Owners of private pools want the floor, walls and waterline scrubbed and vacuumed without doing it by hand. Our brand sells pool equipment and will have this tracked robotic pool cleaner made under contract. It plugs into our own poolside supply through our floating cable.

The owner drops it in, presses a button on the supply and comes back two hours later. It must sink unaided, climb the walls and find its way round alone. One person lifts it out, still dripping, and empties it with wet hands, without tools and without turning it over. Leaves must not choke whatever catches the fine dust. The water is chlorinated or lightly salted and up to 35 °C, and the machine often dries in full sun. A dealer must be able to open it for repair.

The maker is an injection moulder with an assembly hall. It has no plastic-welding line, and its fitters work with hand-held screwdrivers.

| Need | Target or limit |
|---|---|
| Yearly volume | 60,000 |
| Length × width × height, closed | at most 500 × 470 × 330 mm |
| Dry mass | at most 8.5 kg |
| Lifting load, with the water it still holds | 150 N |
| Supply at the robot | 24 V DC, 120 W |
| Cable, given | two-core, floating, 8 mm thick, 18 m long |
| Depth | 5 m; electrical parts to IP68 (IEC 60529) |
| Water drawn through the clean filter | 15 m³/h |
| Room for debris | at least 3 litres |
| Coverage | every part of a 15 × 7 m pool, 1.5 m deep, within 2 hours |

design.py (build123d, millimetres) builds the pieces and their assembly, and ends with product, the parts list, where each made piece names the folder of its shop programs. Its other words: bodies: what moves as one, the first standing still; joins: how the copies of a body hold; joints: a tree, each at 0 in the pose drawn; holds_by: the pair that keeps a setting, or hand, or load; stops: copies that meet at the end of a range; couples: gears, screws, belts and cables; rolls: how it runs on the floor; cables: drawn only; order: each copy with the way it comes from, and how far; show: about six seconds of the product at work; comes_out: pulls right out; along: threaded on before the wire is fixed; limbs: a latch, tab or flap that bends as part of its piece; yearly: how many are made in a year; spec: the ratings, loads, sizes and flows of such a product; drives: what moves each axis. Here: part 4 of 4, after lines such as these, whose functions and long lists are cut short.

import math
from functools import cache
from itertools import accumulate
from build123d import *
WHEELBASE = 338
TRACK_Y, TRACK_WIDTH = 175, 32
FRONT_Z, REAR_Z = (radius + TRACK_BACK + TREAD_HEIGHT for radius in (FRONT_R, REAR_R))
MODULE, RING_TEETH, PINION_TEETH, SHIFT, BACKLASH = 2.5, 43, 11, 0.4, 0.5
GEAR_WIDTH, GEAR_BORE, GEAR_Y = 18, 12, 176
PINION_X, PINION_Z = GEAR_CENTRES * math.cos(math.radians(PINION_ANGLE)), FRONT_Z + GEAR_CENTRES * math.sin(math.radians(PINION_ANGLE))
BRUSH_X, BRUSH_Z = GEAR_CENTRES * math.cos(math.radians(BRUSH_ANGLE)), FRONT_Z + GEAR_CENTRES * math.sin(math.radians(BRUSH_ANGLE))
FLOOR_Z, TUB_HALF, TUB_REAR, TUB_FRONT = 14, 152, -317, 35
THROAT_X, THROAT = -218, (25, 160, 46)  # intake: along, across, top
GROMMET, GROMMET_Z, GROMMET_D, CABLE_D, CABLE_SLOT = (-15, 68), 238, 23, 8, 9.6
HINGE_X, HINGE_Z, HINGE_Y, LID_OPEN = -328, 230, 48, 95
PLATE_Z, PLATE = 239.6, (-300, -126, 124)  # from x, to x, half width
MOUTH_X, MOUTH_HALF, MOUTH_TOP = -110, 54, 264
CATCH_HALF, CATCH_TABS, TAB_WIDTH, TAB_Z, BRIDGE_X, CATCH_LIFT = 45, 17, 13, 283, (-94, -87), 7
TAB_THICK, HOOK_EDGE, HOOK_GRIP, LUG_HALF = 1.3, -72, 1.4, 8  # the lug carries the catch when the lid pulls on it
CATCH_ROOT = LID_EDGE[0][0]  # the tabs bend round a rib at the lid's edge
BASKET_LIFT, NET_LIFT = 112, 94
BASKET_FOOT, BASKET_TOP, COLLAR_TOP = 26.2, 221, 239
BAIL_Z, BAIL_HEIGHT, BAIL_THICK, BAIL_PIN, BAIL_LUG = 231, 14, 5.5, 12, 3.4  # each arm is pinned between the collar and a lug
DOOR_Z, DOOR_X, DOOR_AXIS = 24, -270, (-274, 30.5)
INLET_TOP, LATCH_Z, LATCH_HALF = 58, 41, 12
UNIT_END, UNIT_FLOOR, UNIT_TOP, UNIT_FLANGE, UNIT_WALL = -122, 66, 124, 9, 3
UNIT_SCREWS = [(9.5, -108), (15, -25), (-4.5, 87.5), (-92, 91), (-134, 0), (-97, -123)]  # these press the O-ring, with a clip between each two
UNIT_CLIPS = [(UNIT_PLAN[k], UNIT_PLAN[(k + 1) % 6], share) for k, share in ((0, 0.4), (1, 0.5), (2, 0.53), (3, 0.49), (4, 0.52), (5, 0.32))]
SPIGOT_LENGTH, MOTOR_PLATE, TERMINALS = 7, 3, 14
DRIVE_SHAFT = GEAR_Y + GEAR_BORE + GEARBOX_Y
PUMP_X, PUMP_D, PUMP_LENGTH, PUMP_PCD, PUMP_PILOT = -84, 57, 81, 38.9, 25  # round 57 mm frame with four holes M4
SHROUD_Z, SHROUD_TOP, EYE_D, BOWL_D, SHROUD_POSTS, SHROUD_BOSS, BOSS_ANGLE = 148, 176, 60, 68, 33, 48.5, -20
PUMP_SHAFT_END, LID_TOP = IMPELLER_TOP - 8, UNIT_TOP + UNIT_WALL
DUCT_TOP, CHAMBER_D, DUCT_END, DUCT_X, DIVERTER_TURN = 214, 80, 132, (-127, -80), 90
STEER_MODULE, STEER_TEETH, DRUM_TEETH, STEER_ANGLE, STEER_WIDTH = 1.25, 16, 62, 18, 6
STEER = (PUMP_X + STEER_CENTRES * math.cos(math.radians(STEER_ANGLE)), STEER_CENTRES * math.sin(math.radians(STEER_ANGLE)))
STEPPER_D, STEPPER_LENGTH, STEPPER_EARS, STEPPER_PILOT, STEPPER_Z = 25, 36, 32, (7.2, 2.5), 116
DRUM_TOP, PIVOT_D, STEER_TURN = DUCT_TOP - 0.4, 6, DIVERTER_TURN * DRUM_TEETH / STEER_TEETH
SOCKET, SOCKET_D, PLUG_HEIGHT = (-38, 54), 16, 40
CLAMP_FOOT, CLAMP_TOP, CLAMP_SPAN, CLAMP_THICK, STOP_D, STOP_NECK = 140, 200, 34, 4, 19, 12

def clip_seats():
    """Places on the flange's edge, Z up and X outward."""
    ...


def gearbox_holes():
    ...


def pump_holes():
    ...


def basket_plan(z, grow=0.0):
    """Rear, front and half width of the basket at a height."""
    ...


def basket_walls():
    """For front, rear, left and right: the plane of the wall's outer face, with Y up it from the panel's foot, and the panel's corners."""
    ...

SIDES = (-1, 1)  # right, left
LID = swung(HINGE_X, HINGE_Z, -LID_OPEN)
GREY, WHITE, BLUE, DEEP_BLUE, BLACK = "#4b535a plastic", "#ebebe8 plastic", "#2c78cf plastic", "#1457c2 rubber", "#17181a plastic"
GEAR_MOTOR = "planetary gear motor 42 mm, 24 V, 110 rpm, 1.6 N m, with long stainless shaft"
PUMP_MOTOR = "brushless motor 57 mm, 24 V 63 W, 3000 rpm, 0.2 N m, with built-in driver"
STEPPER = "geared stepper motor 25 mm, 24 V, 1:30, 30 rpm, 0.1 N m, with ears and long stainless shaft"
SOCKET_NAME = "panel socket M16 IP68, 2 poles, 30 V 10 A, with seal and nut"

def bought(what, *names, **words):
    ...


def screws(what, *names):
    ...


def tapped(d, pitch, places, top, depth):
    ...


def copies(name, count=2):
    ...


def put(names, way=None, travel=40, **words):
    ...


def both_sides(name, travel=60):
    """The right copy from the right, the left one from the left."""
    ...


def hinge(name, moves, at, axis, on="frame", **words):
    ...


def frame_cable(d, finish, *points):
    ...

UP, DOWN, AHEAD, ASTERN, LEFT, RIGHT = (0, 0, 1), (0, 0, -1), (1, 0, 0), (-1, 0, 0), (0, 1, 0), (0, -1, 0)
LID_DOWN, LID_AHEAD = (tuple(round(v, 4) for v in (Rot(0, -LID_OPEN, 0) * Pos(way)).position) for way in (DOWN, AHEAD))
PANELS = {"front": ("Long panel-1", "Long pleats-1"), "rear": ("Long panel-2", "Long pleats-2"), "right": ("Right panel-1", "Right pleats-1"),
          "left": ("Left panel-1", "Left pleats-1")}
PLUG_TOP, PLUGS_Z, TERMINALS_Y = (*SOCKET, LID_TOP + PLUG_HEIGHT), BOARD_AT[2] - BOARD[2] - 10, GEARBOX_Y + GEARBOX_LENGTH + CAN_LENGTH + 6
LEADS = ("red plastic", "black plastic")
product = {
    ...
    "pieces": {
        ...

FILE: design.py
        **bought("pleated polyester filter medium, long pack", "Long pleats", material="polyester felt", finish="#e4e2da fabric", grams=9),
        **bought("pleated polyester filter medium, right pack", "Right pleats", material="polyester felt", finish="#e4e2da fabric", grams=4.5),
        **bought("pleated polyester filter medium, left pack", "Left pleats", material="polyester felt", finish="#e4e2da fabric", grams=4.5),
        **bought("polyester filter mesh 200 micron, welded sleeve", "Net mesh", material="polyester fabric", finish="translucent white", grams=9),
        **screws("TAPPING 4.2x16", "Shell screw", "Front wheel screw", "Rear wheel screw", "Motor unit screw", "Ballast screw"),
        **screws("TAPPING 3.5x13", "Bracket screw", "Nose screw", "Cover screw", "Lid screw", "Lid duct screw", "Holder screw", "Brush gear screw",
                 "Snout screw", "Shroud screw", "Duct screw", "Motor lid screw", "Clamp screw"),
        **screws("TAPPING 2.9x9.5", "Liner screw", "Board screw", "Steering screw"),
        **screws("ISO7045 M4x10", "Gearbox screw", "Pinion screw", "Impeller screw", "Pump screw"),  # each has a locking patch
        **screws("WOOD 3x12", "Rim screw"),  # a countersunk thread-forming screw for plastics
        **bought("grooved pin 4 x 12, stainless A4, ISO 8740", "Handle pivot", material="stainless steel 316", finish="stainless steel", grams=1.2),
        **bought("grooved pin 4 x 8, round head, stainless A4, ISO 8746", "Door pivot", material="stainless steel 316",
                 finish="stainless steel", grams=1.2),
        **bought("bonded sealing washer M4, 4.1 x 7 x 1, stainless with EPDM", "Sealing washer", material="stainless steel 316",
                 finish="stainless steel", grams=0.2),
        **bought("rotary shaft seal 8 x 22 x 7, type A, FKM, stainless spring", "Drive seal", "Pump seal", material="rubber", finish="black rubber",
                 grams=5.1),
        **bought("BEARING 608", "Bearing outer ring", "Bearing inner ring"),
        **bought("ORING 47x2", "Snout O-ring", material="EPDM rubber", finish="black rubber"),
        **bought("ORING 57x2", "Carrier O-ring", material="EPDM rubber", finish="black rubber"),
        **bought("ORING 4x2", "Steering O-ring", material="EPDM rubber", finish="black rubber"),
        **bought("O-ring 190 x 3, EPDM 50 Shore A", "Motor O-ring", material="EPDM rubber", finish="black rubber", grams=5),
        **bought(GEAR_MOTOR, "Gear motor", material="steel and zinc", finish="steel", grams=690, threads=tapped(4, 0.7, gearbox_holes(), 0, 8)),
        **bought(GEAR_MOTOR, "Drive shaft", material="stainless steel 316", finish="stainless steel", grams=29,
                 threads=tapped(4, 0.7, [(0, 0)], DRIVE_SHAFT, 11)),
        **bought(PUMP_MOTOR, "Pump motor", material="steel and aluminium", finish="black paint", grams=850,
                 threads=tapped(4, 0.7, [(x - PUMP_X, y) for x, y in pump_holes()], 0, 8)),
        **bought(PUMP_MOTOR, "Pump shaft", material="stainless steel 316", finish="stainless steel", grams=18,
                 threads=tapped(4, 0.7, [(0, 0)], PUMP_SHAFT_END - UNIT_TOP, 11)),
        **bought(STEPPER, "Steering motor", material="steel and zinc", finish="steel", grams=70),
        **bought(STEPPER, "Steering shaft", material="stainless steel 316", finish="stainless steel", grams=3.6),
        **bought("strain relief, 80 Shore D, moulded on the floating cable", "Cable stop", material="TPU", finish=BLACK, grams=3.5),
        **bought(SOCKET_NAME, "Cable socket", material="PA6", finish=BLACK, grams=10,
                 threads=[{"male": True, "d": SOCKET_D, "pitch": 1.5, "from": [0, 0, a], "to": [0, 0, b]} for a, b in ((0, -12), (3, 13))]),
        **bought("lock nut M16 x 1.5, PA6", "Socket nut", material="PA6", finish=BLACK, grams=1, threads=tapped(SOCKET_D, 1.5, [(0, 0)], 4, 4)),
        **bought("cable plug M16 IP68, 2 poles, 30 V 10 A, keyed, moulded on the floating cable", "Cable plug", material="PA6",
                 finish="#d9622b plastic", grams=14, threads=tapped(SOCKET_D, 1.5, [(0, 0)], 14, 11)),
    },
    "bodies": {
        "frame": ["Chassis-1"],
        "pinion": ["Drive shaft-1", "Bearing inner ring-1", "Pinion-1", "Pinion screw-1"],
        "right wheel": ["Front wheel-1"],
        "left wheel": ["Front wheel-2"],
        "rear roller": ["Rear tube-1", "Rear brush skin-1", *copies("Rear adaptor"), *copies("Rear wheel"), *copies("Rear wheel screw")],
        "front brush": ["Front tube-1", "Front brush skin-1", "Geared adaptor-1", "Idle adaptor-1", "Brush gear-1", "Brush gear screw-1"],
        "impeller": ["Pump shaft-1", "Impeller-1", "Impeller screw-1"],
        "steering pinion": ["Steering shaft-1", "Steering pinion-1"],
        "diverter": ["Diverter-1"],
        "lid": ["Lid-1", "Lid plate-1", "Lid duct-1", "Lid catch-1", *copies("Lid screw", 4), *copies("Lid duct screw", 4)],
        "basket": ["Basket frame-1", "Basket rim-1", *copies("Rim screw", 4), *[copy for both in PANELS.values() for copy in both]],
        "basket handle": ["Basket handle-1", *copies("Handle pivot")],
        "basket door": ["Basket door-1", "Inlet flap-1", *copies("Door pivot")],
        "net": ["Net frame-1", "Net mesh-1"],
    },

    "joins": [
        ["Skirt-1", "Chassis-1", "snap"], ["Drain flap-1", "Chassis-1", "snap"], ["Grommet-1", "Impeller cover-1", "snap"],
        ["Nose float-1", "Nose-1", "clamp"],
        *[[copy, "Chassis-1", "clamp"] for copy in copies("Basket spring", 4)],
        *[[copy, "Chassis-1", "press"] for copy in copies("Rear bushing")],
        *[[copy, "Chassis-1", "snap"] for copy in copies("Side panel")],
        ["Right outlet-1", "Shell-1", "snap"], ["Left outlet-1", "Shell-1", "snap"], ["Lid catch-1", "Lid-1", "snap"],
        *[[copy, "Shell-1", "snap"] for copy in copies("Hinge pin")], ["Cable stop-1", "Cable clamp-1", "snap"],
        ["Rear brush skin-1", "Rear tube-1", "press"], ["Front brush skin-1", "Front tube-1", "press"],
        ["Brush bushing-1", "Right holder-1", "press"], ["Brush bushing-2", "Left holder-1", "press"],
        *[[copy, "Snout-1", "press"] for copy in [*copies("Drive seal"), "Bearing outer ring-1"]],
        ["Bearing inner ring-1", "Drive shaft-1", "press"],  # a push fit
        *[[copy, "Seal carrier-1", "press"] for copy in copies("Pump seal")],
        *[[copy, "Motor lid-1", "snap"] for copy in copies("Motor clip", len(UNIT_CLIPS))],
        *[[copy, "Basket handle-1", "press"] for copy in copies("Handle pivot")],
        *[[copy, "Basket door-1", "press"] for copy in copies("Door pivot")], ["Inlet flap-1", "Basket door-1", "snap"],
        # The pleats' ends are potted
        *[join for panel, pack in PANELS.values() for join in ([panel, "Basket frame-1", "snap"], [pack, panel, "glue"])],
        ["Net mesh-1", "Net frame-1", "overmould"],
    ],
    "joints": [
        hinge("drive", "pinion", (PINION_X, -GEAR_Y, PINION_Z), LEFT),
        hinge("right wheel", "right wheel", (0, -TRACK_Y, FRONT_Z), LEFT),
        hinge("left wheel", "left wheel", (0, TRACK_Y, FRONT_Z), LEFT),
        hinge("rear roller", "rear roller", (-WHEELBASE, 0, REAR_Z), LEFT),
        hinge("front brush", "front brush", (BRUSH_X, 0, BRUSH_Z), LEFT),
        hinge("pump", "impeller", (PUMP_X, 0, UNIT_TOP), UP),
        hinge("steering", "steering pinion", (*STEER, STEPPER_Z), UP, range=[-STEER_TURN, STEER_TURN]),
        hinge("diverter", "diverter", (PUMP_X, 0, SHROUD_TOP), UP),
        {"name": "basket", "type": "slide", "on": "frame", "moves": "basket", "at": [THROAT_X, 0, BASKET_TOP], "axis": UP,
         "range": [-BASKET_LIFT, 110], "comes_out": True, "holds_by": "hand"},
        {"name": "net", "type": "slide", "on": "basket", "moves": "net", "at": [THROAT_X, 0, BASKET_TOP + BASKET_LIFT], "axis": UP,
         "range": [-NET_LIFT, 125], "comes_out": True, "holds_by": "hand"},
        hinge("lid", "lid", (HINGE_X, 0, HINGE_Z), LEFT, range=[0, LID_OPEN],
              after={"net": -NET_LIFT, "basket": -BASKET_LIFT, "lid catch": CATCH_LIFT}, holds_by=["lid catch", "Impeller cover-1"]),
        hinge("basket handle", "basket handle", (THROAT_X, 0, BAIL_Z + BASKET_LIFT), ASTERN, on="basket", range=[0, 180], after={"net": -NET_LIFT},
              holds_by="hand"),
        hinge("basket door", "basket door", (DOOR_AXIS[0], 0, DOOR_AXIS[1] + BASKET_LIFT), LEFT, on="basket", range=[0, 90],
              after={"basket": 110, "door latch": 12}, holds_by=["door latch", "Basket frame-1"]),
    ],
    "rolls": {"along": AHEAD, "wheels": [["rear roller", "Rear brush skin-1"]], "driven_by": "rear roller"},
    "limbs": [
        {"name": "lid catch", "of": "Lid catch-1", "box": [[CATCH_ROOT, -60, 250], [-40, 60, 300]],
         "at": list((LID * Pos(CATCH_ROOT, 0, TAB_Z + TAB_THICK / 2)).position), "axis": RIGHT, "range": [0, CATCH_LIFT]},
        {"name": "door latch", "of": "Basket door-1", "box": [[basket_plan(LATCH_Z)[1] + 2, -LATCH_HALF - 1, DOOR_Z + 4], [-130, LATCH_HALF + 1, 70]],
         "at": [basket_plan(LATCH_Z)[1] + 3.3, 0, DOOR_Z + 4 + BASKET_LIFT], "axis": LEFT, "range": [0, 12]},
    ],
    "stops": [
        {"joint": "lid", "at": 0, "between": ["Lid-1", "Shell-1"]},
        {"joint": "lid", "at": LID_OPEN, "between": ["Lid-1", "Shell-1"]},
        {"joint": "basket", "at": -BASKET_LIFT, "between": ["Basket door-1", "Chassis-1"]},
        {"joint": "net", "at": -NET_LIFT, "between": ["Net frame-1", "Basket rim-1"]},
        *[{"joint": "steering", "at": side * STEER_TURN, "between": ["Diverter-1", "Manifold-1"]} for side in SIDES],
    ],
    "couples": [
        {"follows": "right wheel", "drive": "drive", "ratio": PINION_TEETH / RING_TEETH, "between": ["Front wheel-1", "Pinion-1"]},
        {"follows": "front brush", "drive": "right wheel", "ratio": RING_TEETH / PINION_TEETH, "between": ["Brush gear-1", "Front wheel-1"]},
        {"follows": "rear roller", "drive": "right wheel", "between": ["Rear wheel-1", "Front wheel-1"], "belt": "Track-1"},
        {"follows": "left wheel", "drive": "rear roller", "between": ["Front wheel-2", "Rear wheel-2"], "belt": "Track-2"},
        {"follows": "diverter", "drive": "steering", "ratio": -STEER_TEETH / DRUM_TEETH, "between": ["Diverter-1", "Steering pinion-1"]},
    ],
    "drives": [
        {"joint": "drive", "by": ["Gear motor-1", "Drive shaft-1"], "rated": 1.6, "peak": 1.8, "speed": 660},
        {"joint": "pump", "by": ["Pump motor-1", "Pump shaft-1"], "rated": 0.2, "peak": 0.22, "speed": 18000},
        {"joint": "steering", "by": ["Steering motor-1", "Steering shaft-1"], "rated": 0.1, "peak": 0.1, "speed": 180},
    ],
    # Electrics
    # 24 V DC, 5 A (120 W): from the poolside supply, which is left out, over the two-core floating cable and its sealed plug to J1 and a 6.3 A fuse.
    # 3.3 V, 80 mA: from the board's regulator to the controller and the gyroscope, both on the board.
    # Drive motor: 1.55 A from the DRV8870 bridge, limited to 1.8 A, over J2 and two wires. It runs at about a third of that; the controller reads
    # its current and its own temperature, and backs off from a stall and stops when the unit is hot.
    # Pump motor: 3.1 A to its built-in driver over J3 and two wires, with speed, direction and tacho on a three-core lead.
    # Steering motor: 2 x 0.12 A from the ULN2003 over J5 and five wires. It finds its place by stepping the diverter against its stop.
    # The supply's button cuts everything. There is no brake, encoder or fan.
    "cables": [
        # The floating cable loops from its plug to its stop; its 18 m outside the grommet, with swivel and float, are left off
        frame_cable(CABLE_D, "#2c78cf rubber", (PLUG_TOP, UP), ((-47, 79, 194), (-0.33, 0.94, 0)), ((-56, 104, 167), DOWN),
                    ((-35.5, 86, 140), (0.75, -0.66, 0)), *[((*GROMMET, z), UP) for z in (167, CLAMP_TOP, GROMMET_Z - 8, GROMMET_Z + 6)]),
        *[frame_cable(1.8, colour, ((SOCKET[0] + dx, SOCKET[1], LID_TOP - 16), (0, 1, -0.4)), ((x + 2, 85.5, 100), DOWN), ((x + 1, 85.5, 88), DOWN),
                      ((x, 76, PLUGS_Z), UP)) for colour, dx, x in zip(LEADS, (-3, 3), (-54, -50))],
        # The drive motor's leads lie in a loop on the floor, and reach the board while the lid is held 150 mm over the tub
        *[frame_cable(1.8, colour, ((PINION_X + dx, TERMINALS_Y, PINION_Z), LEFT), ((PINION_X + dx, 2, 83), DOWN),
                      ((PINION_X + dx - 1, 11, 74), LEFT), ((-28 - k, 64, 70), LEFT), ((-45, 81 - k, 70), ASTERN), ((-62 + k, 64, 71), RIGHT),
                      ((-62 + k, 52, 73), RIGHT), ((-46, 37 + k, 76), AHEAD), ((-29 - k, 49, 79), (0.3, 1, 0.2)), ((-26, 58 - k, PLUGS_Z), UP))
          for colour, dx, k in zip(LEADS, (TERMINALS, -TERMINALS), (0, 2.5))],
        *[frame_cable(1, colour, ((STEER[0] + STEPPER_D / 2 * 0.6, STEER[1] + STEPPER_D / 2 * 0.8, 82 + 1.2 * k), (0.6, 0.8, 0)),
                      ((-23.5, 33, 82 + 1.2 * k), (0.3, 1, 0)), ((-21, 49 - 2 * k, PLUGS_Z + 3), UP))
          for k, colour in enumerate((LEADS[0], *["white plastic"] * 4))],
        *[frame_cable(d, colour, ((x, math.sqrt(PUMP_D ** 2 / 4 - (x - PUMP_X) ** 2), 73), LEFT), ((x, y - 15, 73), LEFT), ((-75, y, PLUGS_Z), UP))
          for d, colour, x, y in ((1.8, LEADS[0], -80, 65), (1.8, LEADS[1], -70, 61), (3, "grey plastic", -75, 53))],
    ],
    "order": [
        put("Chassis-1"),
        put("Skirt-1", DOWN), put("Drain flap-1", ASTERN, 80), put(copies("Basket spring", 4), UP, 170), put("Ballast-1", UP, 150),
        put(copies("Ballast screw"), UP, 150),
        {"group": "snout", "steps": [put("Snout-1"), put("Drive seal-1", LEFT, 50), put("Drive seal-2", LEFT, 50),
                                     put(["Bearing outer ring-1", "Bearing inner ring-1"], LEFT, 50)]},
        {"group": "motor lid", "steps": [
            put("Motor lid-1"), put("Carrier O-ring-1", UP),
            {"group": "seal carrier", "steps": [put("Seal carrier-1"), put("Pump seal-2", DOWN), put("Pump seal-1", DOWN)]}, put("@seal carrier", UP),
            put(["Pump motor-1", "Pump shaft-1"], DOWN, 70), put(copies("Sealing washer", 4), UP), put(copies("Pump screw", 4), UP),
            put("Steering O-ring-1", DOWN), put(["Steering motor-1", "Steering shaft-1"], DOWN, 110), put(copies("Steering screw"), DOWN, 90),
            put("Cable socket-1", UP), put("Socket nut-1", DOWN), put("Control board-1", DOWN), put(copies("Board screw", 4), DOWN)]},
        {"group": "gear motor", "steps": [put(["Gear motor-1", "Drive shaft-1"]), put("Motor plate-1", RIGHT, 70),
                                          put(copies("Gearbox screw", 4), RIGHT, 70)]},
        {"group": "motor unit", "steps": [
            put("Motor tub-1"), put("@gear motor", RIGHT, 135), put("Snout O-ring-1", RIGHT, 80), put("Bearing spacer-1", RIGHT, 80),
            put("@snout", RIGHT, 80), put(copies("Snout screw", 3), RIGHT, 70), put("Motor O-ring-1", UP), put("@motor lid", UP, 100),
            *[put(f"Motor clip-{k + 1}", [round(v, 4) for v in Plane(seat).x_dir], 20) for k, seat in enumerate(clip_seats())],
            put(copies("Motor lid screw", len(UNIT_SCREWS)), UP),
            put("Shroud-1", UP), put(copies("Shroud screw", 4), UP, 80), put("Impeller-1", UP, 70), put("Impeller screw-1", UP, 70)]},
        put("@motor unit", path=[[0, 24, 0], [0, 0, 2], [0, 18, 0], [0, 0, 150]]), put(copies("Motor unit screw", 4), UP, 110),
        put("Cable clamp-1", UP, 80), put(copies("Clamp screw"), UP, 90),
        put("Manifold-1", UP, 60), put("Diverter-1", UP, 60), put("Steering pinion-1", UP, 90), put("Valve plate-1", UP), put("Upper duct-1", UP),
        put(copies("Duct screw", 6), UP, 80),
        {"group": "nose", "steps": [put("Nose-1"), put("Nose float-1", DOWN, 130)]},
        put("@nose", UP, 220), put(copies("Nose screw"), DOWN, 130),
        {"group": "shell", "steps": [put("Shell-1"), put("Handle liner-1", DOWN, 190), put(copies("Liner screw"), DOWN, 190)]},
        put("@shell", UP, 190), put(copies("Shell screw", 4), DOWN, 170),
        put("Right outlet-1", RIGHT, 60), put("Left outlet-1", LEFT, 60),
        # The cable comes in from above, behind the handle; the cover's slot then slides round it, and the grommet is wrapped on and pressed home
        put("Cable plug-1", UP, 180), put("Cable stop-1", path=[[-22, 0, 0], [0, 0, 130]]),
        put("Impeller cover-1", path=[[-4, 0, 3.5], [0, 0, 8.5], [-40, 0, 6], [-20, 0, 30], [0, 0, 54]]), put(copies("Cover screw"), UP, 70),
        put("Grommet-1", path=[[0, 0, 8], [80, 0, 0]]),
        *[put(f"Side float-{k + 1}", (0, SIDES[k // 2], 0), 60) for k in range(4)],
        put("Right bracket-1", RIGHT, 60), put(copies("Bracket screw", 4)[:2], RIGHT), put("Left bracket-1", LEFT, 60),
        put(copies("Bracket screw", 4)[2:], LEFT),
        {"group": "front brush", "steps": [
            put("Front tube-1"), put("Front brush skin-1", LEFT, 290), put("Geared adaptor-1", RIGHT), put("Idle adaptor-1", LEFT),
            *both_sides("Brush bushing"),
            put("Right holder-1", RIGHT, 60), put("Left holder-1", LEFT, 60)]},
        put("@front brush", DOWN, 100), put(["Holder screw-1", "Holder screw-3"], DOWN), put("Holder screw-2", RIGHT, 60),
        put("Holder screw-4", LEFT, 60),
        put("Brush gear-1", RIGHT), put("Brush gear screw-1", RIGHT), put("Pinion-1", RIGHT), put("Pinion screw-1", RIGHT),
        {"group": "rear roller", "steps": [put("Rear tube-1"), put("Rear brush skin-1", LEFT, 310), *both_sides("Rear adaptor")]},
        put("@rear roller", ASTERN, 90), *both_sides("Rear bushing"), *both_sides("Rear wheel"), *both_sides("Rear wheel screw"),
        *both_sides("Wheel bushing"), *both_sides("Front wheel"), *both_sides("Wheel disc"), *both_sides("Front wheel screw"),
        *both_sides("Track"), *both_sides("Side panel", 80),  # the tracks are stretched over the wheels' flanges
        {"group": "lid", "steps": [
            put("Lid-1"), put("Lid catch-1", LID_AHEAD), put("Lid duct-1", LID_DOWN, 70), put("Lid plate-1", LID_DOWN),
            put([*copies("Lid screw", 4), *copies("Lid duct screw", 4)], LID_DOWN)]},
        put("@lid", UP), *both_sides("Hinge pin", 120),
        *[{"group": f"{wall} panel", "steps": [put(panel), put(pack, [round(-v, 4) for v in basket_walls()[wall][0].z_dir], 20)]}
          for wall, (panel, pack) in PANELS.items()],
        {"group": "basket", "steps": [
            put("Basket frame-1"), *[put(f"@{wall} panel", path=[[round(-16 * v, 3) for v in plane.z_dir], [0, 0, 190]])
                                     for wall, (plane, corners) in basket_walls().items()],
            put("Basket rim-1", UP), put(copies("Rim screw", 4), UP), put("Basket handle-1", UP),
            put("Handle pivot-1", path=[[16, 0, 0], [0, 0, 20]]), put("Handle pivot-2", path=[[-16, 0, 0], [0, 0, 20]]),
            {"group": "door", "steps": [put("Basket door-1"), put("Inlet flap-1", UP, 20)]}, put("@door", DOWN, 50), *both_sides("Door pivot", 20)]},
        put("@basket", UP, 200),
        {"group": "net", "steps": [put("Net frame-1"), put("Net mesh-1", UP, 220)]}, put("@net", UP, 140),  # the mesh is moulded in
    ],
    "show": [
        {"move": {"net": -NET_LIFT}, "seconds": 0.7},
        {"move": {"basket": -BASKET_LIFT, "lid catch": CATCH_LIFT}, "seconds": 0.7},
        {"move": {"lid": LID_OPEN}, "seconds": 1},
        {"move": {"lid catch": 0}, "seconds": 0.2},
        {"move": {"drive": 660, "pump": 3600}, "seconds": 1, "steady": True},
        {"move": {"drive": 1320, "pump": 10800, "steering": STEER_TURN}, "seconds": 2, "steady": True},
        {"move": {"drive": 0, "pump": 18000, "steering": 0}, "seconds": 2, "steady": True},
    ],
    # IP68 holds for the motor unit; all else runs flooded, simplified. The handle's load is the robot with the water that it still holds.
    "spec": {"grams": 7500, "volts": 24, "watts": 120, "ip": 68,
             "loads": [{"on": "Shell-1", "newtons": 150, "way": UP, "at": [8, 0, 284]}, {"joint": "drive", "newton_metres": 1.8}],
             "flows": [{"of": "water", "bar": 0.1, "in": [THROAT_X, 0, FLOOR_Z + 4], "out": out, "open": {"steering": turn}, "bore": 12}
                       for out, turn in [([MOUTH_X + 8, 0, PLATE_Z + 12], 0),
                                         *[([sum(DUCT_X) / 2, side * (DUCT_END + 8), (SHROUD_TOP + DUCT_TOP) / 2], -side * STEER_TURN)
                                           for side in SIDES]]]},
}
